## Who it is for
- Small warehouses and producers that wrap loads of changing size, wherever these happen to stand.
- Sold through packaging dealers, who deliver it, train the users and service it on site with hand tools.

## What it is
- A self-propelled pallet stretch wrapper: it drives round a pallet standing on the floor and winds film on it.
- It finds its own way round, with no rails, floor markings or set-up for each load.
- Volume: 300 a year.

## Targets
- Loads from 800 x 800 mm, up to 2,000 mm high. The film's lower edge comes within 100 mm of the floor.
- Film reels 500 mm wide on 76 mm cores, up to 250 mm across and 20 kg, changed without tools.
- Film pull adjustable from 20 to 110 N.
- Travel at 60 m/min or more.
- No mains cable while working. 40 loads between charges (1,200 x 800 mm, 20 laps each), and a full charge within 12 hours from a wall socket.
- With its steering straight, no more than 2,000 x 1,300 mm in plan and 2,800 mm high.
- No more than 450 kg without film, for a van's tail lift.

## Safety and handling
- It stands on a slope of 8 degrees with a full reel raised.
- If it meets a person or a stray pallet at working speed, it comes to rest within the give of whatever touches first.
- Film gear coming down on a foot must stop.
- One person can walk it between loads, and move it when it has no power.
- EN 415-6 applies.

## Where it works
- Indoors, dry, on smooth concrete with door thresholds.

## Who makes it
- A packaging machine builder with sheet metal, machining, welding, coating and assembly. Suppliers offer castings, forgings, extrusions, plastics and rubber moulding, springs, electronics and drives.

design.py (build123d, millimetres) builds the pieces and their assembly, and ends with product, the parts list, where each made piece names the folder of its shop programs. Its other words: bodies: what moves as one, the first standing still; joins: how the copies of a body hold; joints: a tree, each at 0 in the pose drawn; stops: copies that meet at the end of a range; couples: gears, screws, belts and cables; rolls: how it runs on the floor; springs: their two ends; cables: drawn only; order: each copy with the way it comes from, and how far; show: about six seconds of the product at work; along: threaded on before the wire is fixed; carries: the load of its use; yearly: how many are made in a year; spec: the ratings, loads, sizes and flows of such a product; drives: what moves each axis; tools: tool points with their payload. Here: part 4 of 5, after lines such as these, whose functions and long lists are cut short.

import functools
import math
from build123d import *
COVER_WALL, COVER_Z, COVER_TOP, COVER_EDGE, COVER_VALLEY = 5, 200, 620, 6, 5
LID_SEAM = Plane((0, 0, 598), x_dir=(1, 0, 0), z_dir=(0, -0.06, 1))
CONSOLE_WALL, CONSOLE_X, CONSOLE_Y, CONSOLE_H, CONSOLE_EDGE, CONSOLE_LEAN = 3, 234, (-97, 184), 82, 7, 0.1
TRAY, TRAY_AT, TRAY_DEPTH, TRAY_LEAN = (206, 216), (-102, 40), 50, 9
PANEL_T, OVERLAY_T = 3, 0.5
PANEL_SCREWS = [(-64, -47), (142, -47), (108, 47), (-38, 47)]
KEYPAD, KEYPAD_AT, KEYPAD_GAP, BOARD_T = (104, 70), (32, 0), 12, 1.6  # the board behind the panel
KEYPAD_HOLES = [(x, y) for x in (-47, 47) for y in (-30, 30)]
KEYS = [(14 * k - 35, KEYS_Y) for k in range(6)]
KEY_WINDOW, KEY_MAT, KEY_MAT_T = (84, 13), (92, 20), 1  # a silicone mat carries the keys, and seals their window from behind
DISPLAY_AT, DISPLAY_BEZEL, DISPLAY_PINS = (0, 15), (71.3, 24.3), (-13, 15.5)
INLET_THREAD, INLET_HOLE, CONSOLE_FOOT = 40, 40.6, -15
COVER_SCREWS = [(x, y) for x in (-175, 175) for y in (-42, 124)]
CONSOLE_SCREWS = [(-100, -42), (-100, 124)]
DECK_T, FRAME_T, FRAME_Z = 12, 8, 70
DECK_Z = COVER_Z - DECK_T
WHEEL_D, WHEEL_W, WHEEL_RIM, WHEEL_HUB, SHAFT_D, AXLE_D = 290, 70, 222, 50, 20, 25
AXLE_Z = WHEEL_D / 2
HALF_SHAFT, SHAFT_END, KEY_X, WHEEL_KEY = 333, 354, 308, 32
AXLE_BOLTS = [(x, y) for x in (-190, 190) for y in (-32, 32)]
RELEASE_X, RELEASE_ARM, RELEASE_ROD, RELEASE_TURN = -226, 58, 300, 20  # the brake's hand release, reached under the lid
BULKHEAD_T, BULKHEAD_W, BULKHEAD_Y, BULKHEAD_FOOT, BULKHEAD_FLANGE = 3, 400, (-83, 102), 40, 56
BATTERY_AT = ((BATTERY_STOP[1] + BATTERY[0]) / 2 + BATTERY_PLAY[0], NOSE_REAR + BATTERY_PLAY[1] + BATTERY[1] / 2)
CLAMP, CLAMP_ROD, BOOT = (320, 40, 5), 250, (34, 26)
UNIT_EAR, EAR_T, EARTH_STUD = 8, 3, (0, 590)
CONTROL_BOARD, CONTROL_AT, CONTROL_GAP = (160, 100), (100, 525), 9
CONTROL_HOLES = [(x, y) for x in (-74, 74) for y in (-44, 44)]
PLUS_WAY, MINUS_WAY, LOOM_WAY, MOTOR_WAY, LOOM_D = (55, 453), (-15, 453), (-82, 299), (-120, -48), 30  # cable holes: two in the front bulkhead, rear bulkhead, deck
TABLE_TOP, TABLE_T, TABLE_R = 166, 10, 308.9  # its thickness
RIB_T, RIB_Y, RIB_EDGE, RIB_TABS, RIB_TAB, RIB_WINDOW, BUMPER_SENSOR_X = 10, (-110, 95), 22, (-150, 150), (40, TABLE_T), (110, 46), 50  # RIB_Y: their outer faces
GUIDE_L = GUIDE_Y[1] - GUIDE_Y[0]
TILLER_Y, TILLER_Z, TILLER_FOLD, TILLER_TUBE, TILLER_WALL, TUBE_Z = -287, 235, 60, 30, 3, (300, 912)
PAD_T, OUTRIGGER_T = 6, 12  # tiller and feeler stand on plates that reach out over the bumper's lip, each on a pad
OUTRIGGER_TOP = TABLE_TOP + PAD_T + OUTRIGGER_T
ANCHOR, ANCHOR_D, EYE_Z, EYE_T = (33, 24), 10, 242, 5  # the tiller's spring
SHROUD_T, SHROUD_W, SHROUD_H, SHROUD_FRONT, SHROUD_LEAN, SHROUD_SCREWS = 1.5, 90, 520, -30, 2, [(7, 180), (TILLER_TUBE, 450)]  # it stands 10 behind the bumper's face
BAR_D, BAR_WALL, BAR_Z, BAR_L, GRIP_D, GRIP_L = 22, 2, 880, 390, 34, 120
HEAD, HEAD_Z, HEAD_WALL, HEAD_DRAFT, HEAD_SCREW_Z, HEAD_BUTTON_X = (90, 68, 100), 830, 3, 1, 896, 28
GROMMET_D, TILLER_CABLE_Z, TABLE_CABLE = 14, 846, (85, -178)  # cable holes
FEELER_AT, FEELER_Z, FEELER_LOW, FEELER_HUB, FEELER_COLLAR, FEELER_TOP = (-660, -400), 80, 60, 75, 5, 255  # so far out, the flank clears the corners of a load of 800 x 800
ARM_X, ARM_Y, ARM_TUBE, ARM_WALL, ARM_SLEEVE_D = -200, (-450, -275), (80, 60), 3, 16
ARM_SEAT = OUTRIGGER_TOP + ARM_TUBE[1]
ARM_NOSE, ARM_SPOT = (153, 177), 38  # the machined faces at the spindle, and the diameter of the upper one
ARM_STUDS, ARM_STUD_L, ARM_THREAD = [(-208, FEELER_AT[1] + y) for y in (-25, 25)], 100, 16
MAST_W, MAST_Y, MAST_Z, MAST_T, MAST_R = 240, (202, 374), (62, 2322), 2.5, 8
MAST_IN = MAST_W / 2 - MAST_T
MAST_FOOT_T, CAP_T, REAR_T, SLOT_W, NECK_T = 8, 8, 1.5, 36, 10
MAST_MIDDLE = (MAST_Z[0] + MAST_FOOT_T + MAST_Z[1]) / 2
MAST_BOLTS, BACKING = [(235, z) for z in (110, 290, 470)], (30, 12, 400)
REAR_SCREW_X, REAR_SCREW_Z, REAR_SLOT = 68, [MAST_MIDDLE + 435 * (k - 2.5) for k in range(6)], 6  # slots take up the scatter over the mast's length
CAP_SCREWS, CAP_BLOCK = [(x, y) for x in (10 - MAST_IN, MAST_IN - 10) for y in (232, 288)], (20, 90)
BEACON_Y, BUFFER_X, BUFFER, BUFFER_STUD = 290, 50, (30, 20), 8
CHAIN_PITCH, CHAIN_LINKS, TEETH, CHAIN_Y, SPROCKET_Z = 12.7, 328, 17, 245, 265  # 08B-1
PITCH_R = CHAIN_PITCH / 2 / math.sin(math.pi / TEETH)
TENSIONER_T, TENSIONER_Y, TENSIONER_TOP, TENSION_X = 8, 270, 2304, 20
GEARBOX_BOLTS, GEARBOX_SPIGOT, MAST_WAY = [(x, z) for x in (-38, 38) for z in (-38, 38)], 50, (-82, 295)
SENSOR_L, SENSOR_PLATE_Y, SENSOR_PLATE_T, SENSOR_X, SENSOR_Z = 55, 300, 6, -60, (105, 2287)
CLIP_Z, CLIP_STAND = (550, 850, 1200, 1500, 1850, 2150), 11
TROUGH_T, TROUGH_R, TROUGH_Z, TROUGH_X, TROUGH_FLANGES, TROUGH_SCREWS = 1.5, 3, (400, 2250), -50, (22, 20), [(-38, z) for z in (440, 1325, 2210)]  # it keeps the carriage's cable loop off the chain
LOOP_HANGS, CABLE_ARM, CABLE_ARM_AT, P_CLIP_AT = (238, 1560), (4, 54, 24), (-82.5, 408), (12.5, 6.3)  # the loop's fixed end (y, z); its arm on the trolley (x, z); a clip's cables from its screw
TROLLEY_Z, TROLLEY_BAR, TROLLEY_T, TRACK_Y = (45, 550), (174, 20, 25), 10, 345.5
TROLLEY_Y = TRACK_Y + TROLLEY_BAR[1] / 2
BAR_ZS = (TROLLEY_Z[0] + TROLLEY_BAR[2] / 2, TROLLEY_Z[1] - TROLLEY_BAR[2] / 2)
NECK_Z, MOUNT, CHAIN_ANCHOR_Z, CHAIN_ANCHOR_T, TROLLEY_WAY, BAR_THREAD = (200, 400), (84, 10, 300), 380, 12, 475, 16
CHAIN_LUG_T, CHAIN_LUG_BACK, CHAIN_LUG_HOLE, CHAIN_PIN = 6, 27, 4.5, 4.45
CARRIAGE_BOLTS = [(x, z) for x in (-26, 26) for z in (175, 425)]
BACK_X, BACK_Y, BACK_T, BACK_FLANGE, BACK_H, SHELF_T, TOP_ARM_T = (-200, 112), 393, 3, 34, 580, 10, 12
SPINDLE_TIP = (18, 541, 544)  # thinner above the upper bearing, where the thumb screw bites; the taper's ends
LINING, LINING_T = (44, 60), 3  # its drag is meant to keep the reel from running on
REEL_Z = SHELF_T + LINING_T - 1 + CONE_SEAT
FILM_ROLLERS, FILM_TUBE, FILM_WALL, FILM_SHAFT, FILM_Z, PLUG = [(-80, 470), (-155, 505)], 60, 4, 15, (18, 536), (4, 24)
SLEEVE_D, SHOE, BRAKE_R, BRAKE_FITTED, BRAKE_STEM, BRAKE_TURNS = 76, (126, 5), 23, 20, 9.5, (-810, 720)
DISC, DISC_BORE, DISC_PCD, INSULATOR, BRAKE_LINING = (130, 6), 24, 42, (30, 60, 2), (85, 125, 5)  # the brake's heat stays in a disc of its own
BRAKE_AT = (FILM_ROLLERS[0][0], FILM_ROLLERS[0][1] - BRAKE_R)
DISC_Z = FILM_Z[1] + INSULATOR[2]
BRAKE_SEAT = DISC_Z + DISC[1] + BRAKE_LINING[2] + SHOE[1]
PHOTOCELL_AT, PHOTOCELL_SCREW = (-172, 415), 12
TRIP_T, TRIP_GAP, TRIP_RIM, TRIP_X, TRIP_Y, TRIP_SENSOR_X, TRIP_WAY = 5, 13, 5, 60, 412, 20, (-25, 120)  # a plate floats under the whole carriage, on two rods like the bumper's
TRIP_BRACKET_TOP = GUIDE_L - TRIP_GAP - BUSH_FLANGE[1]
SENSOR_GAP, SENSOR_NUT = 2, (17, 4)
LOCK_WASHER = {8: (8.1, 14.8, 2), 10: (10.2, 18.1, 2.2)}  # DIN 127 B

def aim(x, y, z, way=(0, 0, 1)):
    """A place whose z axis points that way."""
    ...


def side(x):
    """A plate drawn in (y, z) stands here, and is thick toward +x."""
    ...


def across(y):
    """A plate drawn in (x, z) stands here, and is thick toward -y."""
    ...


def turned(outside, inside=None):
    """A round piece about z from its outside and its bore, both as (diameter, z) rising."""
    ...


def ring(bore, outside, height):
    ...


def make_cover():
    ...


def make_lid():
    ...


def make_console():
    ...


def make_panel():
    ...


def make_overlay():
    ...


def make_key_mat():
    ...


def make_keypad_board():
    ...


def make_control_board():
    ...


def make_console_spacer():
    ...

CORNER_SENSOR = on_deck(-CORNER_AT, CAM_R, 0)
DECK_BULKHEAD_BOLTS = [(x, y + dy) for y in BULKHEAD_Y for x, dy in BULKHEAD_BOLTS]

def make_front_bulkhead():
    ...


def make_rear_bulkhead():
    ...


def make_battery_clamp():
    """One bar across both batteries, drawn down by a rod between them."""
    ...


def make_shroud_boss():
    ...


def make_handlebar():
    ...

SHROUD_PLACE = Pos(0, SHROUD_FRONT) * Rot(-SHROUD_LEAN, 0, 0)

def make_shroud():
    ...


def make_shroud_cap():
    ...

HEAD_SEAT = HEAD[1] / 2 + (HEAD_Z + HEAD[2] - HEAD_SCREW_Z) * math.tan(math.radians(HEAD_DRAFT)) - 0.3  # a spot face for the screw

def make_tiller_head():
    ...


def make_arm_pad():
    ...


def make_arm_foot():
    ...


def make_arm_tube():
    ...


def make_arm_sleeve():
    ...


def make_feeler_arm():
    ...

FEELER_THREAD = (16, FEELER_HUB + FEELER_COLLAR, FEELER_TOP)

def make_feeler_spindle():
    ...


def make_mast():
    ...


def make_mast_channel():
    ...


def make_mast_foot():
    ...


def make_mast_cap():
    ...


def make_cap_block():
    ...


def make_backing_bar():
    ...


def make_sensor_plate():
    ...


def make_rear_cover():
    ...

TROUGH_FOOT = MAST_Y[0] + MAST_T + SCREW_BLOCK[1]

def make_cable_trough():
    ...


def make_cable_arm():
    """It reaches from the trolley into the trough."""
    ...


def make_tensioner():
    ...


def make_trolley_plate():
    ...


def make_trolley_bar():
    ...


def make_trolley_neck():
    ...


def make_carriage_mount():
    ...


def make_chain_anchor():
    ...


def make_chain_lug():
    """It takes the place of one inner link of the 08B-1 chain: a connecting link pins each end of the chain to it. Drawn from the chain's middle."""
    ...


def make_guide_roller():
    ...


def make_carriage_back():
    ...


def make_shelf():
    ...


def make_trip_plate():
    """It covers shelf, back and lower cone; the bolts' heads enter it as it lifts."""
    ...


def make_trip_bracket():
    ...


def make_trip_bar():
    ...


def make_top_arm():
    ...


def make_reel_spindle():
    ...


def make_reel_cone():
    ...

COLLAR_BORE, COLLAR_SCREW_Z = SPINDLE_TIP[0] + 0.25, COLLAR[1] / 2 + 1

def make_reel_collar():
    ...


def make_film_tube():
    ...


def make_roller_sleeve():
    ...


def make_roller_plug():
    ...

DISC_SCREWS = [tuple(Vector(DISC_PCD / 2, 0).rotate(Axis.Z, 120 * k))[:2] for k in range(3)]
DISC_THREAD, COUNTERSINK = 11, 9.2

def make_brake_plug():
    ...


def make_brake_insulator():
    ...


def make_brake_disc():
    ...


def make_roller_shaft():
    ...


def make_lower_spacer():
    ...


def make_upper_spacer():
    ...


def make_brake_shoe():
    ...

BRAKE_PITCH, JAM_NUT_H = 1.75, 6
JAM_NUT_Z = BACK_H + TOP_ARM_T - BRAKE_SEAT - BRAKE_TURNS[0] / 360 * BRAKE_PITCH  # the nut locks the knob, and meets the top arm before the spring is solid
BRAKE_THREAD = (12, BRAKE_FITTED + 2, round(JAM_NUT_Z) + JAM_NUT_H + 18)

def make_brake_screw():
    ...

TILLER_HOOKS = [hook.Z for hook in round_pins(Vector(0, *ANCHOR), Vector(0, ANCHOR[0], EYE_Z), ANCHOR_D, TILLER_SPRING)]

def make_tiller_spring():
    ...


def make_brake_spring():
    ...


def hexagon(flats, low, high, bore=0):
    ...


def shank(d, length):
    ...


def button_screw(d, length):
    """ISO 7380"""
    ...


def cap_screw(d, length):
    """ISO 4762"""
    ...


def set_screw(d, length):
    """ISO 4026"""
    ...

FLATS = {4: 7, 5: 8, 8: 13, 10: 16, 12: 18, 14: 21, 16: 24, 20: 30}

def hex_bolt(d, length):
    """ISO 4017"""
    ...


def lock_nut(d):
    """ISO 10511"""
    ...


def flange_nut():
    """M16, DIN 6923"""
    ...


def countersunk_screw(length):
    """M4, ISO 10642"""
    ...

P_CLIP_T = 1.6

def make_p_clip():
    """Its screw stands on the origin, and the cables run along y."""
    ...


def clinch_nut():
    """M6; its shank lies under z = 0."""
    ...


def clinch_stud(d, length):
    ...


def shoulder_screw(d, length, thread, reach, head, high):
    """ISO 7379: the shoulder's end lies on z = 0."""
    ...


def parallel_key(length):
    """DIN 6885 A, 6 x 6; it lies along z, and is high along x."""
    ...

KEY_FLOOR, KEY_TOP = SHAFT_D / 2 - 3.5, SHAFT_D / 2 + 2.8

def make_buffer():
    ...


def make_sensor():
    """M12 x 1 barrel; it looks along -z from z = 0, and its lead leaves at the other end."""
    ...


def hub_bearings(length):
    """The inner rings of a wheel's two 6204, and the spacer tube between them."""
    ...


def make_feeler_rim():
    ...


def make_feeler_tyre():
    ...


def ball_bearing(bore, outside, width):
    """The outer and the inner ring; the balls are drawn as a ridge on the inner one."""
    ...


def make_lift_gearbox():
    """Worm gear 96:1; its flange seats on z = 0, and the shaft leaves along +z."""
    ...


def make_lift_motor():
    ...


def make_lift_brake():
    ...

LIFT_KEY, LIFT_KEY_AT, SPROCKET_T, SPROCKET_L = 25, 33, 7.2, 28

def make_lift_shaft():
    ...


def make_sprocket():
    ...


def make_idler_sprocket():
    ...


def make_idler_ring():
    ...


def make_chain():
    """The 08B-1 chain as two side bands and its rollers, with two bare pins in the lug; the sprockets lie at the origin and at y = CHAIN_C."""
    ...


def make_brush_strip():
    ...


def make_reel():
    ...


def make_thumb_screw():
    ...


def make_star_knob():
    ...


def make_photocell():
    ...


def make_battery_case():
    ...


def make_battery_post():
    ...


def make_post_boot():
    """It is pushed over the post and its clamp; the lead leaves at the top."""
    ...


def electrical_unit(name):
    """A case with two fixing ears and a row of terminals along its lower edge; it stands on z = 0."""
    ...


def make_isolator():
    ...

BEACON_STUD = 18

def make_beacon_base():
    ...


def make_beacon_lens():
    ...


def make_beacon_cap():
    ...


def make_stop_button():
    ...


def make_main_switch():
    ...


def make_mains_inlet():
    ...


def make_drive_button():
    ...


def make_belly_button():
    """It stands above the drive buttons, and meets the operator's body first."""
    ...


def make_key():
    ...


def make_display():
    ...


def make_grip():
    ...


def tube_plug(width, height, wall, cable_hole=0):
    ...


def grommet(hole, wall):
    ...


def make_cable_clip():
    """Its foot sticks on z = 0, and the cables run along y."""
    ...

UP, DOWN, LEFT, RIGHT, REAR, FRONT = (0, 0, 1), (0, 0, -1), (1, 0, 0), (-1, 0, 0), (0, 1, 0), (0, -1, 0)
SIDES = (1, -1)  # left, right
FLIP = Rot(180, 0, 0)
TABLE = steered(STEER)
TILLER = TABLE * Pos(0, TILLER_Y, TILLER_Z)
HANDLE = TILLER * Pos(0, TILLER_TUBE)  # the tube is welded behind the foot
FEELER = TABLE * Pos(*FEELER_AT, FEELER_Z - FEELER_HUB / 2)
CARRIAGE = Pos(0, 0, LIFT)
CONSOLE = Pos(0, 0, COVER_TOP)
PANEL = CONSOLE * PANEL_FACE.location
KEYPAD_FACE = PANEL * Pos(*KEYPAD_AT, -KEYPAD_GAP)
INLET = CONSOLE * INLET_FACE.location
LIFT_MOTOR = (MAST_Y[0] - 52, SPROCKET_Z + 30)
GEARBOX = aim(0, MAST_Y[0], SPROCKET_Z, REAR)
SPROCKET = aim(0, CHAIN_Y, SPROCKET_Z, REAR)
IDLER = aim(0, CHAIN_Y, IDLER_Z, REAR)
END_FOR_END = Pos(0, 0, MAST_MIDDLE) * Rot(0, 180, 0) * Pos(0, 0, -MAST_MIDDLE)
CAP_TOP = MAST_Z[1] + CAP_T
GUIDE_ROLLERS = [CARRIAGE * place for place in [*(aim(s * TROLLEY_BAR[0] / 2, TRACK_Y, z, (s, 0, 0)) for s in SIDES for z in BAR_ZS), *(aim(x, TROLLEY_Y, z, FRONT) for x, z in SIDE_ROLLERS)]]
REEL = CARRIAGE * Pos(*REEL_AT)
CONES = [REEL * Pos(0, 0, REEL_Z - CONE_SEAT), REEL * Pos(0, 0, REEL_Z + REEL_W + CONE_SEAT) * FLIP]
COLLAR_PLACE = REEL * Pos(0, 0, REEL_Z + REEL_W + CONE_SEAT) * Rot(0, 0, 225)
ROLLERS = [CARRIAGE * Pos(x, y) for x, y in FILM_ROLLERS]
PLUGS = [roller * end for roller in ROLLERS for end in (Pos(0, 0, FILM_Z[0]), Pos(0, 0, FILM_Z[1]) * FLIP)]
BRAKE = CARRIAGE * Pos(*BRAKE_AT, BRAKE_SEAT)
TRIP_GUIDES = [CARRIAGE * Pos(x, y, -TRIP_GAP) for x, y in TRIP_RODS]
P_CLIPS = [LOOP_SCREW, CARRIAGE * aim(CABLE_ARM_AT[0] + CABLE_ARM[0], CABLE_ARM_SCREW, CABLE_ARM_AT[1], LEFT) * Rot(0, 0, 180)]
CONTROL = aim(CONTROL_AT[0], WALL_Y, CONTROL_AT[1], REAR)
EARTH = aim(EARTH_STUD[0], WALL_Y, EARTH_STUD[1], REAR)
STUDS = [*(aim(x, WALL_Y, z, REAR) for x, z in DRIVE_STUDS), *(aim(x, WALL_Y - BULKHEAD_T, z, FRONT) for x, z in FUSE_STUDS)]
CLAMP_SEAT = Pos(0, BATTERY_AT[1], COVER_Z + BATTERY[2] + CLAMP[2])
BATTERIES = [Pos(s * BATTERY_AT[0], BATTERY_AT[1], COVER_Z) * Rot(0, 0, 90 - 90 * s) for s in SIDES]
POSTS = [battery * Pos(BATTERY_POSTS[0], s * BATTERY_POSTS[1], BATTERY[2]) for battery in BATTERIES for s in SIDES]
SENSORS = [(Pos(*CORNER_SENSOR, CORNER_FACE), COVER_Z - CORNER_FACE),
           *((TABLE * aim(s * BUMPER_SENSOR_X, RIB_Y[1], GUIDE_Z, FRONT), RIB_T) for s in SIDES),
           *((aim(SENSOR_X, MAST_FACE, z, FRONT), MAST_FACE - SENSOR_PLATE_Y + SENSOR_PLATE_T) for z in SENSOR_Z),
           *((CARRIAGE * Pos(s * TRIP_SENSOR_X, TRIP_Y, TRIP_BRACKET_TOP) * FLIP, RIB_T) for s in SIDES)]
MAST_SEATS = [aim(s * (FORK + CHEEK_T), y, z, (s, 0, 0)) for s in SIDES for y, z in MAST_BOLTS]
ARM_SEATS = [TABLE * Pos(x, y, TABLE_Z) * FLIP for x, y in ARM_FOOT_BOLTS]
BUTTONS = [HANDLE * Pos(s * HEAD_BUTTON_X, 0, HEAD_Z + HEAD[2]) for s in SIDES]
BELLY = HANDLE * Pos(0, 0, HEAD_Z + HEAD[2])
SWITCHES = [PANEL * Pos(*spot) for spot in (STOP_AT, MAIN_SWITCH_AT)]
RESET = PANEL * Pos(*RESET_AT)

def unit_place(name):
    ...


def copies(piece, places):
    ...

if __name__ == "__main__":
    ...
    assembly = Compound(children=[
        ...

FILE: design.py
        TILLER * Pos(0, ANCHOR[0], TILLER_HOOKS[0]) * Rot(0, 0, -90) * make_tiller_spring(),  # Tiller spring-1
        *copies(make_shroud_boss(), [TILLER * aim(s * TILLER_TUBE / 2, y, z, (s, 0, 0)) for s in SIDES for y, z in SHROUD_SCREWS]),  # Shroud boss
        TILLER * SHROUD_PLACE * make_shroud(),  # Shroud-1
        TILLER * SHROUD_PLACE * Pos(0, 0, SHROUD_H) * make_shroud_cap(),  # Shroud cap-1
        *copies(button_screw(5, 10), [TILLER * aim(s * SHROUD_W / 2, y, z, (s, 0, 0)) for s in SIDES for y, z in SHROUD_SCREWS]),  # Shroud screw
        HANDLE * aim(-BAR_L / 2, 0, BAR_Z, LEFT) * make_handlebar(),  # Handlebar-1
        *copies(make_grip(), [HANDLE * aim(s * (BAR_L / 2 + 4 - GRIP_L), 0, BAR_Z, (s, 0, 0)) for s in SIDES]),  # Grip
        HANDLE * make_tiller_head(),  # Tiller head-1
        HANDLE * aim(0, HEAD_SEAT, HEAD_SCREW_Z, REAR) * button_screw(5, 50),  # Head screw-1
        *copies(make_drive_button(), BUTTONS),  # Drive button
        BELLY * make_belly_button(),  # Belly button-1
        *copies(hexagon(18, 0, 3, 16), [button * Pos(0, 0, -HEAD_WALL) * FLIP for button in [*BUTTONS, BELLY]]),  # Drive button nut
        # feeler
        TABLE * Pos(0, 0, TABLE_TOP) * make_arm_pad(),  # Arm pad-1
        TABLE * Pos(0, 0, TABLE_TOP + PAD_T) * make_arm_foot(),  # Arm foot-1
        *copies(ring(*LOCK_WASHER[10]), ARM_SEATS + MAST_SEATS),  # Lock washer
        *copies(hex_bolt(10, 30), [seat * Pos(0, 0, LOCK_WASHER[10][2]) for seat in ARM_SEATS]),  # Arm bolt
        TABLE * Pos(ARM_X, 0, ARM_SEAT - ARM_TUBE[1] / 2) * make_arm_tube(),  # Arm tube-1
        *copies(make_arm_sleeve(), [TABLE * Pos(x, y, OUTRIGGER_TOP) for x, y in ARM_STUDS]),  # Arm sleeve
        *copies(tube_plug(*ARM_TUBE, ARM_WALL), [TABLE * aim(ARM_X, y, ARM_SEAT - ARM_TUBE[1] / 2, out) for y, out in zip(ARM_Y, (FRONT, REAR))]),  # Tube plug
        TABLE * make_feeler_arm(),  # Feeler arm-1
        *copies(turned(shank(10, ARM_STUD_L)), [TABLE * Pos(x, y, ARM_SEAT + ARM_THREAD - 1) for x, y in ARM_STUDS]),  # Arm stud
        *copies(lock_nut(10), [TABLE * Pos(x, y, OUTRIGGER_TOP) * FLIP for x, y in ARM_STUDS]),  # Arm nut
        FEELER * make_feeler_spindle(),  # Feeler spindle-1
        TABLE * Pos(*FEELER_AT, ARM_NOSE[1]) * flange_nut(),  # Feeler nut-1
        FEELER * make_feeler_rim(),  # Feeler rim-1
        FEELER * make_feeler_tyre(),  # Feeler tyre-1
        FEELER * hub_bearings(FEELER_HUB),  # Feeler bearings-1
        # mast
        Location() * make_mast(),  # Mast-1
        *copies(make_mast_channel(), [Location(), END_FOR_END]),  # Mast channel
        Pos(0, 0, MAST_Z[0]) * make_mast_foot(),  # Mast foot-1
        *copies(make_backing_bar(), [Pos(s * (MAST_IN - BACKING[1] / 2), MAST_BOLTS[1][0], MAST_BOLTS[1][1] - BACKING[2] / 2) * Rot(0, 0, 90) for s in SIDES]),  # Backing bar
        *copies(make_cap_block(), [aim(x, (CAP_SCREWS[0][1] + CAP_SCREWS[1][1] - CAP_BLOCK[1]) / 2, MAST_Z[1] - CAP_BLOCK[0] / 2, REAR) for x, _ in CAP_SCREWS[::2]]),  # Cap block
        *copies(make_sensor_plate(), [Pos(0, 0, z) * across(SENSOR_PLATE_Y) for z in SENSOR_Z]),  # Sensor plate
        *copies(hex_bolt(10, 30), [seat * Pos(0, 0, LOCK_WASHER[10][2]) for seat in MAST_SEATS]),  # Mast bolt
        *copies(make_buffer(), [end * Pos(s * BUFFER_X, TRACK_Y, MAST_Z[0] + MAST_FOOT_T) for end in (Location(), END_FOR_END) for s in SIDES]),  # Buffer
        aim(MAST_WAY[0], MAST_Y[0] + MAST_T, MAST_WAY[1], FRONT) * grommet(GROMMET_D, MAST_T),  # Mast grommet-1
        *copies(make_cable_clip(), [aim(MAST_WAY[0], MAST_Y[0] + MAST_T, z, REAR) for z in CLIP_Z]),  # Cable clip
        Location() * make_cable_trough(),  # Cable trough-1
        *copies(button_screw(5, 10), [aim(x, TROUGH_FOOT + TROUGH_T, z, REAR) for x, z in TROUGH_SCREWS]),  # Trough screw
        *copies(make_p_clip(), P_CLIPS),  # Loop clip
        P_CLIPS[0] * Pos(0, 0, P_CLIP_T) * button_screw(5, 12),  # Loop screw-1
        P_CLIPS[0] * Pos(0, 0, -TROUGH_T) * FLIP * lock_nut(5),  # Loop nut-1
        P_CLIPS[1] * Pos(0, 0, P_CLIP_T) * button_screw(5, 6),  # Clip screw-1
        Pos(0, 0, MAST_Z[1]) * make_mast_cap(),  # Mast cap-1
        *copies(button_screw(8, 20), [Pos(x, y, CAP_TOP) for x, y in CAP_SCREWS]),  # Cap screw
        *copies(make_rear_cover(), [end * across(MAST_Y[1] + REAR_T) for end in (Location(), END_FOR_END)]),  # Rear cover
        *copies(button_screw(3, 5), [aim(s * REAR_SCREW_X, MAST_Y[1] + REAR_T, z, REAR) for s in SIDES for z in REAR_SCREW_Z]),  # Rear cover screw
        *copies(make_brush_strip(), [end * Pos(0, MAST_Y[1] + REAR_T, MAST_MIDDLE) for end in (Location(), END_FOR_END)]),  # Brush strip
        Pos(0, BEACON_Y, CAP_TOP) * make_beacon_base(),  # Beacon base-1
        Pos(0, BEACON_Y, CAP_TOP) * make_beacon_lens(),  # Beacon lens-1
        Pos(0, BEACON_Y, CAP_TOP) * make_beacon_cap(),  # Beacon cap-1
        Pos(0, BEACON_Y, MAST_Z[1]) * FLIP * hexagon(FLATS[16], 0, 8, 16),  # Beacon nut-1
        # lift
        GEARBOX * make_lift_gearbox(),  # Lift gearbox-1
        aim(45, *LIFT_MOTOR, LEFT) * make_lift_motor(),  # Lift motor-1
        aim(45, *LIFT_MOTOR, LEFT) * make_lift_brake(),  # Lift brake-1
        GEARBOX * make_lift_shaft(),  # Lift shaft-1
        *copies(cap_screw(8, 16), [GEARBOX * Pos(x, y, MAST_T) for x, y in GEARBOX_BOLTS]),  # Gearbox screw
        GEARBOX * Pos(KEY_FLOOR, 0, LIFT_KEY_AT) * parallel_key(LIFT_KEY),  # Sprocket key-1
        SPROCKET * make_sprocket(),  # Sprocket-1
        SPROCKET * aim(0, SHAFT_D / 2 + 12, -14, (0, 1, 0)) * set_screw(6, 12),  # Sprocket set screw-1
        Location() * make_tensioner(),  # Tensioner-1
        *copies(button_screw(8, 35), [Pos(s * TENSION_X, CHAIN_Y, CAP_TOP) for s in SIDES]),  # Tension screw
        Pos(0, CHAIN_Y, TENSIONER_TOP + 35) * set_screw(8, 35),  # Tension set screw-1

        Pos(0, CHAIN_Y, CAP_TOP) * hexagon(FLATS[8], 0, 6.8, 8),  # Tension nut-1
        IDLER * make_idler_sprocket(),  # Idler sprocket-1
        IDLER * make_idler_ring(),  # Idler ring-1
        IDLER * Pos(0, 0, -10) * FLIP * hex_bolt(12, 60),  # Idler bolt-1
        IDLER * Pos(0, 0, TENSIONER_Y + TENSIONER_T - CHAIN_Y) * lock_nut(12),  # Idler nut-1
        Pos(0, 0, SPROCKET_Z) * across(CHAIN_Y) * make_chain(),  # Chain-1
        CARRIAGE * across(TROLLEY_Y + TROLLEY_T) * make_trolley_plate(),  # Trolley plate-1
        *copies(make_trolley_bar(), [CARRIAGE * Pos(0, TRACK_Y, z) for z in BAR_ZS]),  # Trolley bar
        CARRIAGE * side(-NECK_T / 2) * make_trolley_neck(),  # Trolley neck-1
        CARRIAGE * across(BACK_Y) * make_carriage_mount(),  # Carriage mount-1
        CARRIAGE * Pos(0, 0, CHAIN_ANCHOR_Z) * make_chain_anchor(),  # Chain anchor-1
        CARRIAGE * Pos(PITCH_R, 0, CHAIN_ANCHOR_Z) * across(CHAIN_Y + CHAIN_LUG_T / 2) * make_chain_lug(),  # Chain lug-1
        CARRIAGE * side(CABLE_ARM_AT[0]) * make_cable_arm(),  # Cable arm-1
        CARRIAGE * aim(0, TROLLEY_Y, TROLLEY_WAY, REAR) * grommet(GROMMET_D, TROLLEY_T),  # Trolley grommet-1
        *copies(make_guide_roller(), [place * Pos(0, 0, 0.1) for place in GUIDE_ROLLERS]),  # Guide roller
        *copies(shoulder_screw(10, 16, 8, 13, 16, 7), GUIDE_ROLLERS),  # Roller screw
        # film carriage
        CARRIAGE * make_carriage_back(),  # Carriage back-1
        CARRIAGE * make_shelf(),  # Shelf-1
        CARRIAGE * Pos(0, 0, BACK_H) * make_top_arm(),  # Top arm-1
        *copies(hex_bolt(8, 12), [CARRIAGE * aim(x, BACK_Y + BACK_T, z, REAR) for x, z in CARRIAGE_BOLTS]),  # Carriage bolt
        CARRIAGE * aim(TRIP_WAY[0], BACK_Y, TRIP_WAY[1], REAR) * grommet(GROMMET_D, BACK_T),  # Carriage grommet-1
        REEL * make_reel_spindle(),  # Reel spindle-1
        REEL * FLIP * hex_bolt(12, 30),  # Spindle bolt-1
        REEL * Pos(0, 0, SHELF_T) * ring(*LINING, LINING_T),  # Friction lining-1
        *copies(make_reel_cone(), CONES),  # Reel cone
        *copies(ball_bearing(20, 42, 12)[0], CONES),  # Cone bearing outer
        *copies(ball_bearing(20, 42, 12)[1], CONES),  # Cone bearing inner
        REEL * Pos(0, 0, REEL_Z) * make_reel(),  # Film reel-1
        COLLAR_PLACE * make_reel_collar(),  # Reel collar-1
        COLLAR_PLACE * aim(SPINDLE_TIP[0] / 2 + 10, 0, COLLAR_SCREW_Z, LEFT) * make_thumb_screw(),  # Thumb screw-1
        *copies(make_roller_shaft(), ROLLERS),  # Roller shaft
        *copies(button_screw(8, 25), [roller * FLIP for roller in ROLLERS]),  # Shaft screw
        *copies(make_lower_spacer(), [roller * Pos(0, 0, SHELF_T) for roller in ROLLERS]),  # Lower spacer
        *copies(make_upper_spacer(), [roller * Pos(0, 0, FILM_Z[1]) for roller in ROLLERS]),  # Upper spacer
        *copies(make_film_tube(), [roller * Pos(0, 0, FILM_Z[0] + PLUG[0]) for roller in ROLLERS]),  # Film tube
        ROLLERS[0] * Pos(0, 0, FILM_Z[0] + PLUG[0] + 2) * make_roller_sleeve(),  # Roller sleeve-1
        *copies(make_roller_plug(), [PLUGS[0], *PLUGS[2:]]),  # Roller plug
        PLUGS[1] * make_brake_plug(),  # Brake plug-1
        *copies(ball_bearing(15, 32, 9)[0], PLUGS),  # Roller bearing outer
        *copies(ball_bearing(15, 32, 9)[1], PLUGS),  # Roller bearing inner
        ROLLERS[0] * Pos(0, 0, FILM_Z[1]) * make_brake_insulator(),  # Brake insulator-1
        ROLLERS[0] * Pos(0, 0, DISC_Z) * make_brake_disc(),  # Brake disc-1
        *copies(countersunk_screw(16), [ROLLERS[0] * Pos(x, y, DISC_Z + DISC[1] - (COUNTERSINK - 8.96) / 2) for x, y in DISC_SCREWS]),  # Disc screw
        ROLLERS[0] * Pos(0, 0, DISC_Z + DISC[1]) * ring(*BRAKE_LINING),  # Brake lining-1
        ROLLERS[0] * Pos(0, 0, BRAKE_SEAT - SHOE[1]) * make_brake_shoe(),  # Brake shoe-1
        BRAKE * make_brake_spring(),  # Brake spring-1
        BRAKE * Pos(0, 0, BRAKE_FITTED) * ring(10.5, 20, 2),  # Brake washer-1
        BRAKE * make_brake_screw(),  # Brake screw-1
        BRAKE * Pos(0, 0, JAM_NUT_Z) * hexagon(FLATS[12], 0, JAM_NUT_H, 12),  # Jam nut-1
        BRAKE * Pos(0, 0, JAM_NUT_Z + JAM_NUT_H) * make_star_knob(),  # Brake knob-1
        CARRIAGE * Pos(0, 0, -TRIP_GAP - TRIP_T) * make_trip_plate(),  # Trip plate-1
        *copies(button_screw(8, 20), [guide * Pos(0, 0, -TRIP_T) * FLIP for guide in TRIP_GUIDES]),  # Trip screw
        CARRIAGE * Pos(0, 0, TRIP_BRACKET_TOP - RIB_T) * make_trip_bracket(),  # Trip bracket-1
        CARRIAGE * Pos(0, TRIP_Y, GUIDE_L - TRIP_GAP) * make_trip_bar(),  # Trip bar-1
        CARRIAGE * Pos(*PHOTOCELL_AT, BACK_H + TOP_ARM_T) * make_photocell(),  # Photocell-1
        *copies(cap_screw(4, 35), [CARRIAGE * Pos(PHOTOCELL_AT[0] + s * PHOTOCELL_SCREW, PHOTOCELL_AT[1], BACK_H + TOP_ARM_T + 26) for s in SIDES]),  # Photocell screw
        # electrics
        Pos(0, BULKHEAD_Y[0]) * make_front_bulkhead(),  # Front bulkhead-1
        Pos(0, BULKHEAD_Y[1]) * make_rear_bulkhead(),  # Rear bulkhead-1
        *copies(cap_screw(8, 16), [Pos(x, y, COVER_Z + BULKHEAD_T) for x, y in DECK_BULKHEAD_BOLTS]),  # Bulkhead screw
        unit_place("Traction drive") * electrical_unit("Traction drive"),  # Traction drive-1
        unit_place("Lift drive") * electrical_unit("Lift drive"),  # Lift drive-1
        *copies(electrical_unit("Contactor-1"), [unit_place("Contactor-1"), unit_place("Contactor-2")]),  # Contactor
        unit_place("Isolator") * make_isolator(),  # Isolator-1
        unit_place("Mains plug") * electrical_unit("Mains plug"),  # Mains plug-1
        unit_place("Stop plug") * electrical_unit("Stop plug"),  # Stop plug-1
        unit_place("Main fuse") * electrical_unit("Main fuse"),  # Main fuse-1
        unit_place("Lift fuse") * electrical_unit("Lift fuse"),  # Lift fuse-1
        unit_place("Charge fuse") * electrical_unit("Charge fuse"),  # Charge fuse-1
        unit_place("Safety relay") * electrical_unit("Safety relay"),  # Safety relay-1
        unit_place("Charger") * electrical_unit("Charger"),  # Charger-1
        *copies(clinch_stud(5, 15), [stud * Pos(0, 0, -BULKHEAD_T) for stud in STUDS]),  # Unit stud
        *copies(lock_nut(5), [stud * Pos(0, 0, EAR_T) for stud in STUDS]),  # Unit nut
        EARTH * Pos(0, 0, -BULKHEAD_T) * clinch_stud(5, 15),  # Earth stud-1
        EARTH * lock_nut(5),  # Earth nut-1
        *copies(grommet(LOOM_D, BULKHEAD_T), [aim(x, BULKHEAD_Y[k] - BULKHEAD_T / 2, z, REAR) for k, (x, z) in ((0, PLUS_WAY), (0, MINUS_WAY), (1, LOOM_WAY))]),  # Bulkhead grommet
        *copies(clinch_nut(), [Pos(x, y, COVER_TOP - COVER_WALL - BULKHEAD_T) * FLIP for x, y in sorted(COVER_SCREWS + CONSOLE_SCREWS, key=lambda spot: spot[1])]),  # Clinch nut
        CONTROL * Pos(0, 0, CONTROL_GAP) * make_control_board(),  # Control board-1
        *copies(ring(3, 4.2, CONTROL_GAP + BULKHEAD_T), [CONTROL * Pos(x, y, -BULKHEAD_T) for x, y in CONTROL_HOLES]),  # Control standoff
        *copies(ring(3, 4.2, KEYPAD_GAP + PANEL_T), [KEYPAD_FACE * Pos(x, y, KEYPAD_GAP + PANEL_T) * FLIP for x, y in KEYPAD_HOLES]),  # Keypad standoff
        *copies(button_screw(3, 8), [*(CONTROL * Pos(x, y, CONTROL_GAP + BOARD_T) for x, y in CONTROL_HOLES), *(KEYPAD_FACE * Pos(x, y, -BOARD_T) * FLIP for x, y in KEYPAD_HOLES)]),  # Board screw
        *copies(make_battery_case(), BATTERIES),  # Battery case
        *copies(make_battery_post(), POSTS),  # Battery post
        *copies(make_post_boot(), POSTS),  # Post boot
        CLAMP_SEAT * Pos(0, 0, -CLAMP[2]) * make_battery_clamp(),  # Battery clamp-1
        Pos(0, BATTERY_AT[1], DECK_Z + 2 + CLAMP_ROD) * turned(shank(8, CLAMP_ROD)),  # Clamp rod-1
        CLAMP_SEAT * ring(8.4, 16, 1.6),  # Clamp washer-1
        CLAMP_SEAT * Pos(0, 0, 1.6) * lock_nut(8),  # Clamp nut-1
        *copies(make_sensor(), [place for place, _ in SENSORS]),  # Sensor
        *copies(hexagon(SENSOR_NUT[0], 0, SENSOR_NUT[1], 12), [*(place * Pos(0, 0, seat) for place, seat in SENSORS), Pos(*CORNER_SENSOR, DECK_Z) * FLIP]),  # Sensor nut
        # covers
        Location() * make_cover(),  # Cover-1
        *copies(button_screw(6, 16), [Pos(x, y, COVER_TOP + 1.6) for x, y in COVER_SCREWS]),  # Cover screw
        *copies(ring(6.4, 12, 1.6), [*(Pos(x, y, COVER_TOP) for x, y in COVER_SCREWS), *(CONSOLE * Pos(x, y, CONSOLE_H - TRAY_DEPTH) for x, y in CONSOLE_SCREWS)]),  # Cover washer
        LID_SEAM.location * make_lid(),  # Lid-1
        CONSOLE * make_console(),  # Console-1
        *copies(make_console_spacer(), [CONSOLE * Pos(x, y) for x, y in CONSOLE_SCREWS]),  # Console spacer
        *copies(button_screw(6, 50), [CONSOLE * Pos(x, y, CONSOLE_H - TRAY_DEPTH + 1.6) for x, y in CONSOLE_SCREWS]),  # Console screw
        PANEL * make_panel(),  # Panel-1
        PANEL * Pos(0, 0, PANEL_T) * make_overlay(),  # Overlay-1
        PANEL * Pos(*KEYPAD_AT, -KEY_MAT_T) * make_key_mat(),  # Key mat-1
        *copies(button_screw(4, 12), [PANEL * Pos(x, y, PANEL_T) for x, y in PANEL_SCREWS]),  # Panel screw
        *copies(lock_nut(4), [PANEL * Pos(x, y, -CONSOLE_WALL) * FLIP for x, y in PANEL_SCREWS]),  # Panel nut
        KEYPAD_FACE * Pos(0, 0, -BOARD_T) * make_keypad_board(),  # Keypad board-1
        *copies(make_key(), [KEYPAD_FACE * Pos(x, y) for x, y in KEYS]),  # Key
        KEYPAD_FACE * Pos(*DISPLAY_AT) * make_display(),  # Display-1
        SWITCHES[0] * Pos(0, 0, PANEL_T + OVERLAY_T) * make_stop_button(),  # Emergency stop-1
        SWITCHES[1] * Pos(0, 0, PANEL_T + OVERLAY_T) * make_main_switch(),  # Main switch-1
        *copies(hexagon(26, 0, 5, 22), [switch * FLIP for switch in SWITCHES]),  # Switch nut
        RESET * Pos(0, 0, PANEL_T + OVERLAY_T) * make_drive_button(),  # Reset button-1
        RESET * FLIP * hexagon(18, 0, 3, 16),  # Reset nut-1
        INLET * make_mains_inlet(),  # Mains inlet-1
        INLET * Pos(0, 0, -CONSOLE_WALL) * FLIP * hexagon(46, 0, 5, INLET_THREAD),  # Inlet nut-1
    ])


# ================================================================ product
def n(name, *numbers):
    """The names of copies: n("Pin", 3) gives the first three, n("Pin", 2, 4) the second to the fourth."""
    first, last = numbers if len(numbers) == 2 else (1, numbers[0] if numbers else 1)
    return [f"{name}-{k}" for k in range(first, last + 1)]


def one(*names):
    return [name if name[-1].isdigit() else name + "-1" for name in names]


def at(place, x=0, y=0, z=0):
    return [round(v, 3) for v in (place * Pos(x, y, z)).position]


def way(place, x=0, y=0, z=1):
    return [round(v, 6) for v in (place * Pos(x, y, z)).position - place.position]


def made(material, finish, *names):
    return {name: {"folder": name.lower().replace(" ", "_"), "material": material, "finish": finish} for name in names}


def standard(size, *names, **more):
    return {name: {"bought": size, **more} for name in names}


def unit(title, *parts):
    """A bought unit; each part is (name, material, finish, grams, threads ...)."""
    return {name: {"bought": title, "material": material, "finish": finish, "grams": grams, **({"threads": threads} if threads else {})} for name, material, finish, grams, *threads in parts}


def grommets(hole, **walls):
    return {f"{name} grommet": {"bought": f"rubber cable grommet, hole {hole}, wall {wall}", "material": "rubber", "finish": "black rubber", "grams": round(hole * (wall + 4) / 90, 1)} for name, wall in walls.items()}


def thread(d, pitch, a, b, male=False):
    a, b = ([0, 0, p] if isinstance(p, (int, float)) else list(p) for p in (a, b))
    return {"male": male, "d": d, "pitch": pitch, "from": a, "to": b}


def joined(how, base, *others):
    return [[*one(base, other), how] for other in others]


def hinge(name, on, place, **more):
    return {"name": name, "type": "hinge", "on": on, "moves": name, "at": at(place), "axis": way(place), **more}


def put(names, source=None, travel=None, **more):
    step = {"put": one(names) if isinstance(names, str) and names[0] != "@" else [names] if isinstance(names, str) else names, **more}
    return {**step, "from": list(source), "travel": travel} if source else step


def group(name, *steps):
    return {"group": name, "steps": list(steps)}


def each(name, places, travel, first=1, sign=1):
    """One step for each copy, which comes in along the z axis of its place."""
    return [put(f"{name}-{k}", way(place, z=sign), travel) for k, place in enumerate(places, first)]


S235, S355, DC01, CUT, ALU, ACETAL = "mild steel S235", "structural steel S355", "steel DC01", "free-cutting steel 11SMnPb30", "aluminium 6061-T6", "acetal (POM)"
DARK, YELLOW, SILVER, ZINC, BLACK = "#23242f paint", "#e6b00e paint", "#a4a5ab paint", "zinc steel", "black plastic"
T_LEFT, T_RIGHT, T_FRONT, T_REAR = (way(TABLE, *v) for v in (LEFT, RIGHT, FRONT, REAR))
OUT, IN = way(PANEL), way(PANEL, z=-1)

PIECES = {
    **made(S235, DARK, "Deck", "Side rail", "Cross plate", "Mast cheek", "Mast seat", "Mast pilot", "Skirt post", "Battery stop", "Turntable", "Front rib", "Rear rib", "Steering dog", "Corner cam",
           "Axle plate", "Guard post", "Screw block", "Guard", "Stop post", "Bumper", "Bumper lip", "Tongue pad", "Tiller tongue", "Tiller lug", "Anchor pin", "Tiller foot", "Tiller tube", "Spring eye", "Eye pin", "Shroud boss", "Handlebar",
           "Arm pad", "Arm foot", "Arm tube", "Arm sleeve", "Mast", "Mast channel", "Mast foot", "Backing bar", "Cap block", "Sensor plate", "Mast cap"),
    **made(S355, DARK, "Spring post", "Kingpin", "Front axle"),
    **made("aluminium A356", DARK, "Feeler arm", "Reel cone"),
    **made("cast iron", DARK, "Nose weight"),
    **made(S235, ZINC, "Mast shim", "Steering lever", "Bumper bracket", "Bumper bar", "Trip bar", "Tensioner", "Trolley plate", "Trolley bar", "Trolley neck", "Carriage mount", "Chain anchor", "Cable arm",
           "Front bulkhead", "Rear bulkhead", "Battery clamp", "Brake shoe", "End washer"),
    **made(S355, ZINC, "Lever pin", "Kingpin housing", "Chain lug"),
    **made(CUT, ZINC, "Kingpin spacer", "Reel collar", "Roller plug", "Brake plug", "Lower spacer", "Upper spacer", "Brake screw"),
    **made("alloy steel 42CrMo4", "blackened steel", "Feeler spindle"),
    **made("steel C45", ZINC, "Reel spindle", "Roller shaft", "Guide rod"),
    **made("stainless steel 420", "stainless steel", "Brake disc"),
    **made("phenolic laminate", "#6b4a2b plastic", "Brake insulator"),
    **made(DC01, YELLOW, "Shroud", "Shroud cap"),
    **made(S235, YELLOW, "Carriage back", "Shelf", "Top arm", "Trip bracket"),
    **made("aluminium 5052-H32", YELLOW, "Trip plate"),
    **made("aluminium 5052-H32", "aluminium", "Cable trough"),
    **made(ALU, "aluminium", "Film tube", "Console spacer"),
    **made("aluminium 5052-H32", DARK, "Panel", "Rear cover"),
    **made(ACETAL, "white plastic", "Guide roller"),
    **made("HDPE", "#a4a5ab plastic", "Cover"),
    **made("ABS", SILVER, "Console"),
    **made("ABS", "#e6b00e plastic", "Lid"),
    **made("PA6-GF30", "#23242f plastic", "Tiller head"),
    **made("PET", "#d9a63a plastic", "Overlay"),
    **made("silicone", "black rubber", "Key mat"),
    **made("rubber NBR", "black rubber", "Roller sleeve", "Left skirt", "Right skirt"),
    **made("TPU", "black rubber", "Stop sleeve"),
    **made("spring steel", "steel", "Steering spring", "Tiller spring", "Bumper spring", "Brake spring"),
    **made("FR4", "green", "Control board", "Keypad board"),
    **standard("ISO7380 M3x8", "Board screw"), **standard("ISO7380 M4x12", "Panel screw"), **standard("ISO7380 M3x5", "Rear cover screw"),
    **standard("ISO7380 M5x8", "Bumper screw", finish=ZINC), **standard("ISO7380 M5x10", "Guard screw", "Shroud screw", "Trough screw", finish=ZINC), **standard("ISO7380 M6x12", "Skirt screw", finish=ZINC),
    **standard("ISO7380 M5x6", "Clip screw"), **standard("ISO7380 M5x12", "Loop screw"), **standard("ISO7380 M5x50", "Head screw"), **standard("ISO10642 M4x16", "Disc screw"),
    **standard("ISO7380 M6x16", "Cover screw"), **standard("ISO7380 M6x50", "Console screw"), **standard("ISO7380 M8x20", "Cap screw", "Trip screw"),
    **standard("ISO7380 M8x25", "Shaft screw"), **standard("ISO7380 M8x35", "Tension screw"), **standard("ISO4026 M8x35", "Tension set screw"), **standard("ISO4026 M6x12", "Sprocket set screw"),
    **standard("ISO4762 M4x30", "Junction screw"), **standard("ISO4762 M4x35", "Photocell screw"), **standard("ISO4762 M8x16", "Gearbox screw", "Bulkhead screw"),
    **standard("ISO4017 M8x12", "Carriage bolt"), **standard("ISO4017 M8x20", "End bolt", "Guide bolt", finish=ZINC), **standard("ISO4017 M14x40", "Wheel bearing bolt"),
    **standard("ISO4017 M10x25", "Housing bolt"), **standard("ISO4017 M10x30", "Transaxle bolt", "Arm bolt", "Mast bolt"),
    **standard("ISO4017 M12x30", "Spindle bolt"), **standard("ISO4017 M12x60", "Idler bolt"), **standard("ISO4017 M12x90", "Nose bolt"),
    **standard(f"ROD M8x{CLAMP_ROD}", "Clamp rod"), **standard(f"ROD M8x{RELEASE_ROD}", "Release rod"), **standard(f"ROD M10x{ARM_STUD_L}", "Arm stud"),
    **standard("ISO4035 M12", "Jam nut"), **standard("ISO4035 M16", "Beacon nut"), **standard("ISO10511 M5", "Unit nut", "Earth nut", "Loop nut"), **standard("ISO4032 M8", "Tension nut", "Release nut"),
    **standard("ISO10511 M4", "Panel nut"), **standard("ISO10511 M8", "Clamp nut"), **standard("ISO10511 M10", "Arm nut"), **standard("ISO10511 M12", "Idler nut", "Wheel nut"),
    **standard("ISO10511 M14", "Wheel bearing nut"), **standard("ISO10511 M20", "Kingpin nut"),
    **standard("ISO7089 M6", "Cover washer", "Skirt washer"), **standard("ISO7089 M8", "Clamp washer"), **standard("ISO7089 M10", "Brake washer"), **standard("ISO7089 M12", "Nose washer"),
    **standard("ISO7089 M20", "Kingpin washer"),
    **standard("ISO2338 16x50", "Hinge pin"), **standard("ISO2338 12x50", "Stop pin"),
    **standard("STANDOFF M3x12", "Control standoff"), **standard("STANDOFF M3x15", "Keypad standoff"), **standard("STUD M5x15", "Unit stud", "Earth stud"), **standard("CLINCH M6", "Clinch nut"),
    **standard("BEARING 6004", "Cone bearing outer", "Cone bearing inner"), **standard("BEARING 6002", "Roller bearing outer", "Roller bearing inner"),
    **unit("transaxle 24 V 400 W DC motor, 26:1 gearbox with differential, 4 N m spring brake with a latching hand release and its microswitch, 25 mm shafts",
           ("Transaxle gearcase", "aluminium", "aluminium", 7500, *(thread(10, 1.5, (x, y, DECK_Z - AXLE_Z), (x, y, DECK_Z - AXLE_Z - 26)) for x, y in AXLE_BOLTS)),
           ("Traction motor", "steel", "black paint", 5200), ("Traction brake", "steel", ZINC, 1100), ("Release lever", "steel", ZINC, 130, thread(8, 1.25, RELEASE_ARM, RELEASE_ARM - 14)),
           ("Half shaft", "steel C45", "steel", 1340, thread(12, 1.75, HALF_SHAFT, SHAFT_END, True))),
    **unit("two-bolt flange bearing for a 25 mm shaft, cast housing, 14 kN", ("Wheel bearing housing", "cast iron", "green paint", 535), ("Wheel bearing ring", "bearing steel 100Cr6", "bright steel", 86)),
    **unit("ball knob 25, M8, DIN 319 C", ("Release knob", "bakelite", "red plastic", 10, thread(8, 1.25, 0, 14.5))),
    **unit("drive wheel 290 x 70, non-marking solid rubber on a five-spoke centre, bore 20, keyway 6", ("Wheel centre", "aluminium", "#77757f paint", 2400), ("Rear tyre", "rubber", "black rubber", 2300)),
    **unit("parallel key DIN 6885 A 6 x 6 x 32", ("Wheel key", "steel C45", "steel", 9)), **unit("parallel key DIN 6885 A 6 x 6 x 25", ("Sprocket key", "steel C45", "steel", 7)),
    **unit("single-row taper roller bearing ISO 355 3DB (30206), 43 kN", ("Bearing cup", "bearing steel 100Cr6", "ground steel", 76), ("Bearing cone", "bearing steel 100Cr6", "ground steel", 154)),
    **unit("rotary shaft seal 40 x 62 x 7, type A, nbr", ("Kingpin seal", "rubber", "black rubber", 27)),
    **unit("rubber buffer 30 x 20 with one M8 x 8 stud", ("Buffer", "rubber", "black rubber", 28, thread(8, 1.25, 0, -BUFFER_STUD, True))),
    **grommets(GROMMET_D, Turntable=TABLE_T, Tube=TILLER_WALL, Mast=MAST_T, Trolley=TROLLEY_T, Carriage=BACK_T), **grommets(LOOM_D, Deck=DECK_T, Bulkhead=BULKHEAD_T),
    **unit("self-adhesive cable clip for a bundle of 11", ("Cable clip", "PA6", BLACK, 2)), **unit("large washer M12, ISO 7093, 13 x 37 x 3", ("Wheel washer", "steel", ZINC, 22)),
    **unit("push-in cable bush for a 10 mm bore", ("Kingpin grommet", "TPE", "black rubber", 1)), **unit("tube plug 30 x 30 with a cable bush", ("Tiller grommet", "LDPE", BLACK, 5)),
    **unit("spring lock washer M8, DIN 127 B, 8.1 x 14.8 x 2", ("End lock washer", "steel", ZINC, 1.6)), **unit("spring lock washer M10, DIN 127 B, 10.2 x 18.1 x 2.2", ("Lock washer", "steel", ZINC, 2.6)),
    **unit("slide ring of phenolic laminate with PTFE, 44 x 60 x 3, friction no more than 0.2", ("Friction lining", "phenolic laminate", "#4a4440 plastic", 6)),
    **unit("resin-bonded friction ring 85 x 125 x 5, friction 0.45, 250 C", ("Brake lining", "phenolic laminate", "#4a4440 plastic", 55)),
    **unit("flanged plain bush 16 x 18 x 12, flange 24, plastic", ("Guide bush", ACETAL, "#4a4a4e plastic", 1.2)), **unit("large washer M8, ISO 7093, 8.4 x 24 x 2", ("Guide washer", "steel", ZINC, 6.2)),
    **unit("rubber-lined P-clip for a bundle of 8, hole 5.3", ("Loop clip", "steel", ZINC, 5.8)), **unit("battery terminal boot", ("Post boot", "TPE", "black rubber", 8)),
    **unit("hexagon flange nut M16, DIN 6923", ("Feeler nut", "steel", "blackened steel", 52, thread(16, 2, 0, 16))),
    **unit("cast iron wheel 125 x 50 with polyurethane tread and two 6204 bearings, 500 kg", ("Front wheel", "cast iron", "grey paint", 1500), ("Front tread", "polyurethane", "#a8552a plastic", 220), ("Front wheel bearings", "bearing steel", "steel", 100)),
    **unit("air-tyred wheel 260 x 85 on a steel rim with two 6204 bearings, 150 kg", ("Feeler rim", S235, "#d9531e paint", 930), ("Feeler tyre", "rubber", "black rubber", 1080), ("Feeler bearings", "bearing steel", "steel", 120)),
    **unit("shoulder screw 10 x 16, M8, ISO 7379, 12.9", ("Roller screw", "alloy steel 12.9", "blackened steel", 24, thread(8, 1.25, 0, -13, True))),
    **unit("rubber handle grip for 22 mm tube", ("Grip", "rubber", "black rubber", 60)), **unit("tube plug 80 x 60", ("Tube plug", "LDPE", BLACK, 23)),
    **unit("worm gear motor 24 V 150 W, 96:1 self-locking gearbox, 23 rpm, 25 N m, 1 N m spring brake, Hall encoder, shaft 20",
           ("Lift gearbox", "aluminium", "aluminium", 2300, *(thread(8, 1.25, (x, y, 0), (x, y, -16)) for x, y in GEARBOX_BOLTS)), ("Lift motor", "steel", "black paint", 2200),
           ("Lift brake", "steel", ZINC, 330), ("Lift shaft", "steel C45", "steel", 620)),
    **unit("sprocket 08B-1, 17 teeth, bore 20, keyway 6", ("Sprocket", "steel C45", "steel", 410, thread(6, 1, (0, 24, -14), (0, 10, -14)))),
    **unit("idler sprocket 08B-1, 17 teeth, with sealed ball bearing, bore 12", ("Idler sprocket", "steel C45", "steel", 190), ("Idler ring", "bearing steel", "steel", 75)),
    **unit(f"roller chain 08B-1, simplex, {CHAIN_LINKS - 1} pitches with a connecting link at each end", ("Chain", "steel", "grey steel", 2930)),
    **unit("self-adhesive brush strip, 12 mm bristles", ("Brush strip", "PA6", BLACK, 120)),
    **unit("beacon 24 V 3 W, amber, on a stalk with M16 foot", ("Beacon base", "PC", BLACK, 130, thread(16, 2, 0, -BEACON_STUD, True)), ("Beacon lens", "PC", "#e2611c plastic", 30), ("Beacon cap", "PC", BLACK, 25)),
    "Film reel": {"bought": "stretch film reel 500 wide, core 76", "material": "LDPE", "finish": "#dcdccf plastic", "grams": 13800, "prop": True},
    **unit("knurled thumb screw M6 x 10, with collar, head 24 x 15", ("Thumb screw", "steel", "blackened steel", 28, thread(6, 1, 0, -10, True))),
    **unit("star knob 63, M12 threaded bush, DIN 6336", ("Brake knob", "PA6-GF30", BLACK, 80, thread(12, BRAKE_PITCH, 0, 22))),
    **unit("sensor junction box, 3 keyed M12 ports, 24 V 4 A", ("Junction box", "PA6", BLACK, 70)),
    **unit("photocell 24 V, diffuse, 1.5 m range", ("Photocell", "ABS", BLACK, 45)),
    **unit("inductive sensor M12 x 1, 24 V, 4 mm range", ("Sensor", "brass", "nickel", 30, thread(12, 1, 0, SENSOR_L, True))),
    **unit("hex lock nut M12x1, 17 across flats, 4 high", ("Sensor nut", "brass", "nickel", 4.6, thread(12, 1, 0, SENSOR_NUT[1]))),
    **unit("sealed lead gel battery 12 V 110 Ah, 330 x 173 x 220", ("Battery case", "PP", "#cfd0cb plastic", 32800), ("Battery post", "brass", "grey steel", 100)),
    **unit("reversing DC motor controller 24 V 50 A, with ramp, current limit, enable input and brake output", ("Traction drive", "aluminium", "black anodised", 650)),
    **unit("reversing DC motor controller 24 V 15 A, with enable input and brake output", ("Lift drive", "aluminium", "black anodised", 260)),
    **unit("DC contactor 80 A, coil 24 V, with a mirror contact", ("Contactor", "PA6", BLACK, 350)), **unit("strip fuse 60 A in its holder", ("Main fuse", "PA6", "red plastic", 70)),
    **unit("blade fuse 20 A in its holder", ("Lift fuse", "PA6", "red plastic", 25)), **unit("blade fuse 25 A in its holder", ("Charge fuse", "PA6", "red plastic", 25)),
    **unit("battery isolator switch 48 V 200 A, lockable", ("Isolator", "PA6", "red plastic", 190)),
    **unit("keyed plug and socket, 3 poles with leading earth, 250 V 16 A", ("Mains plug", "PA6 V0", BLACK, 30)), **unit("keyed plug and socket, 6 poles, 24 V 6 A", ("Stop plug", "PA6", "grey plastic", 25)),
    **unit("configurable safety relay 24 V, 12 inputs, 4 outputs, monitored reset", ("Safety relay", "PA6", "yellow plastic", 350)),
    **unit("battery charger, 100 to 240 V in, 24 V 13 A out, with an interlock contact", ("Charger", "aluminium", "aluminium", 1500)),
    **unit("push button 16 mm, momentary, 24 V 3 A", ("Drive button", "stainless steel 304", "stainless steel", 16, thread(16, 1, 0, -14, True))),
    **unit("mushroom push button 16 mm, momentary, 1 NC, 24 V 3 A", ("Belly button", "PA6", BLACK, 20, thread(16, 1, 0, -14, True))),
    **unit("black push button 16 mm, momentary, 24 V 3 A", ("Reset button", "PA6", BLACK, 10, thread(16, 1, 0, -14, True))),
    **unit("hex lock nut M16x1 for a push button", ("Drive button nut", "brass", "nickel", 2, thread(16, 1, 0, 3))), **unit("plastic lock nut M16x1", ("Reset nut", "PA6", BLACK, 0.5, thread(16, 1, 0, 3))),
    **unit("emergency stop button 22 mm, twist release, 2 NC, 24 V 6 A", ("Emergency stop", "PA6", "#d23c1e plastic", 50, thread(22, 1.5, 0, -13, True))),
    **unit("main selector switch 22 mm, 2 positions, 24 V 6 A", ("Main switch", "PA6", "#d23c1e plastic", 40, thread(22, 1.5, 0, -13, True))),
    **unit("fixing nut M22x1.5 for a panel switch", ("Switch nut", "PA6", "grey plastic", 4, thread(22, 1.5, 0, 5))),
    **unit("round mains inlet 250 V 10 A with earth and a 6.3 A fuse, M40 neck", ("Mains inlet", "PA6 V0", BLACK, 55, thread(INLET_THREAD, 1.5, 0, -14, True))),
    **unit("hex lock nut M40x1.5", ("Inlet nut", "PA6", BLACK, 6, thread(INLET_THREAD, 1.5, 0, 5))),
    **unit("tact switch 6 x 6 x 11, 12 V 50 mA", ("Key", "PA6", BLACK, 0.4)),
    **unit("LCD module 1602, 16 x 2, 80 x 36, 5 V", ("Display", "glass", "#7d8088 plastic", 33)),
}
# the threads of made pieces that screw into other made pieces
PIECES["Top arm"]["threads"] = [thread(12, BRAKE_PITCH, (*BRAKE_AT, 0), (*BRAKE_AT, TOP_ARM_T))]
PIECES["Brake screw"]["threads"] = [thread(12, BRAKE_PITCH, *BRAKE_THREAD[1:], True)]
PIECES["Feeler spindle"]["threads"] = [thread(16, 2, FEELER_THREAD[1] + 4, FEELER_TOP, True)]
PIECES["Feeler arm"]["threads"] = [thread(16, 2, *((*FEELER_AT, z) for z in ARM_NOSE))]

BODIES = {
    "frame": ["Deck-1"],
    **{f"{name} wheel": [f"{piece}-{k}" for piece in ("Half shaft", "Wheel bearing ring", "Wheel key", "Wheel centre", "Rear tyre", "Wheel washer", "Wheel nut")] for k, name in enumerate(("left", "right"), 1)},
    "brake release": one("Release lever", "Release rod", "Release nut", "Release knob"),
    "steering": [*one("Kingpin", "Kingpin spacer", "Steering lever", "Lever pin", "Kingpin washer", "Kingpin nut", "Turntable", "Front rib", "Rear rib", "Steering dog", "Corner cam", "Turntable grommet", "Junction box",
                      "Front axle", "Guard", "Tongue pad", "Tiller tongue", "Anchor pin", "Arm pad", "Arm foot", "Arm tube", "Feeler arm"), *n("Tube plug", 2), *n("Arm sleeve", 2), *n("Lock washer", 2),
                 *n("Junction screw", 2), *n("Bearing cone", 2), *n("Axle plate", 2), *n("Front wheel bearings", 2), *n("End washer", 2), *n("End lock washer", 2), *n("End bolt", 2), *n("Kingpin grommet", 2),
                 *n("Guard post", 2), *n("Screw block", 6), *n("Guard screw", 10), *n("Guide bush", 4), *n("Bumper spring", 2), *n("Sensor", 2, 3), *n("Sensor nut", 2, 3), *n("Tiller lug", 2),
                 *n("Arm bolt", 2), *n("Arm stud", 2), *n("Arm nut", 2), "Tiller spring-1"],
    **{f"{name} front wheel": [f"Front wheel-{k}", f"Front tread-{k}"] for k, name in enumerate(("left", "right"), 1)},
    "bumper": [*one("Bumper", "Bumper lip", "Bumper bar"), *n("Bumper bracket", 2), *n("Bumper screw", 4), *n("Guide rod", 2), *n("Guide washer", 4), *n("Guide bolt", 4)],
    "tiller": [*one("Tiller foot", "Tiller tube", "Hinge pin", "Stop pin", "Eye pin", "Shroud", "Shroud cap", "Handlebar", "Tiller head", "Head screw", "Tube grommet", "Tiller grommet", "Belly button"), *n("Spring eye", 2),
               *n("Shroud boss", 4), *n("Shroud screw", 4), *n("Grip", 2), *n("Drive button", 2), *n("Drive button nut", 3)],
    "feeler height": one("Feeler spindle", "Feeler bearings", "End washer-3", "End lock washer-3", "End bolt-3"),
    "feeler nut": ["Feeler nut-1"],
    "feeler": one("Feeler rim", "Feeler tyre"),
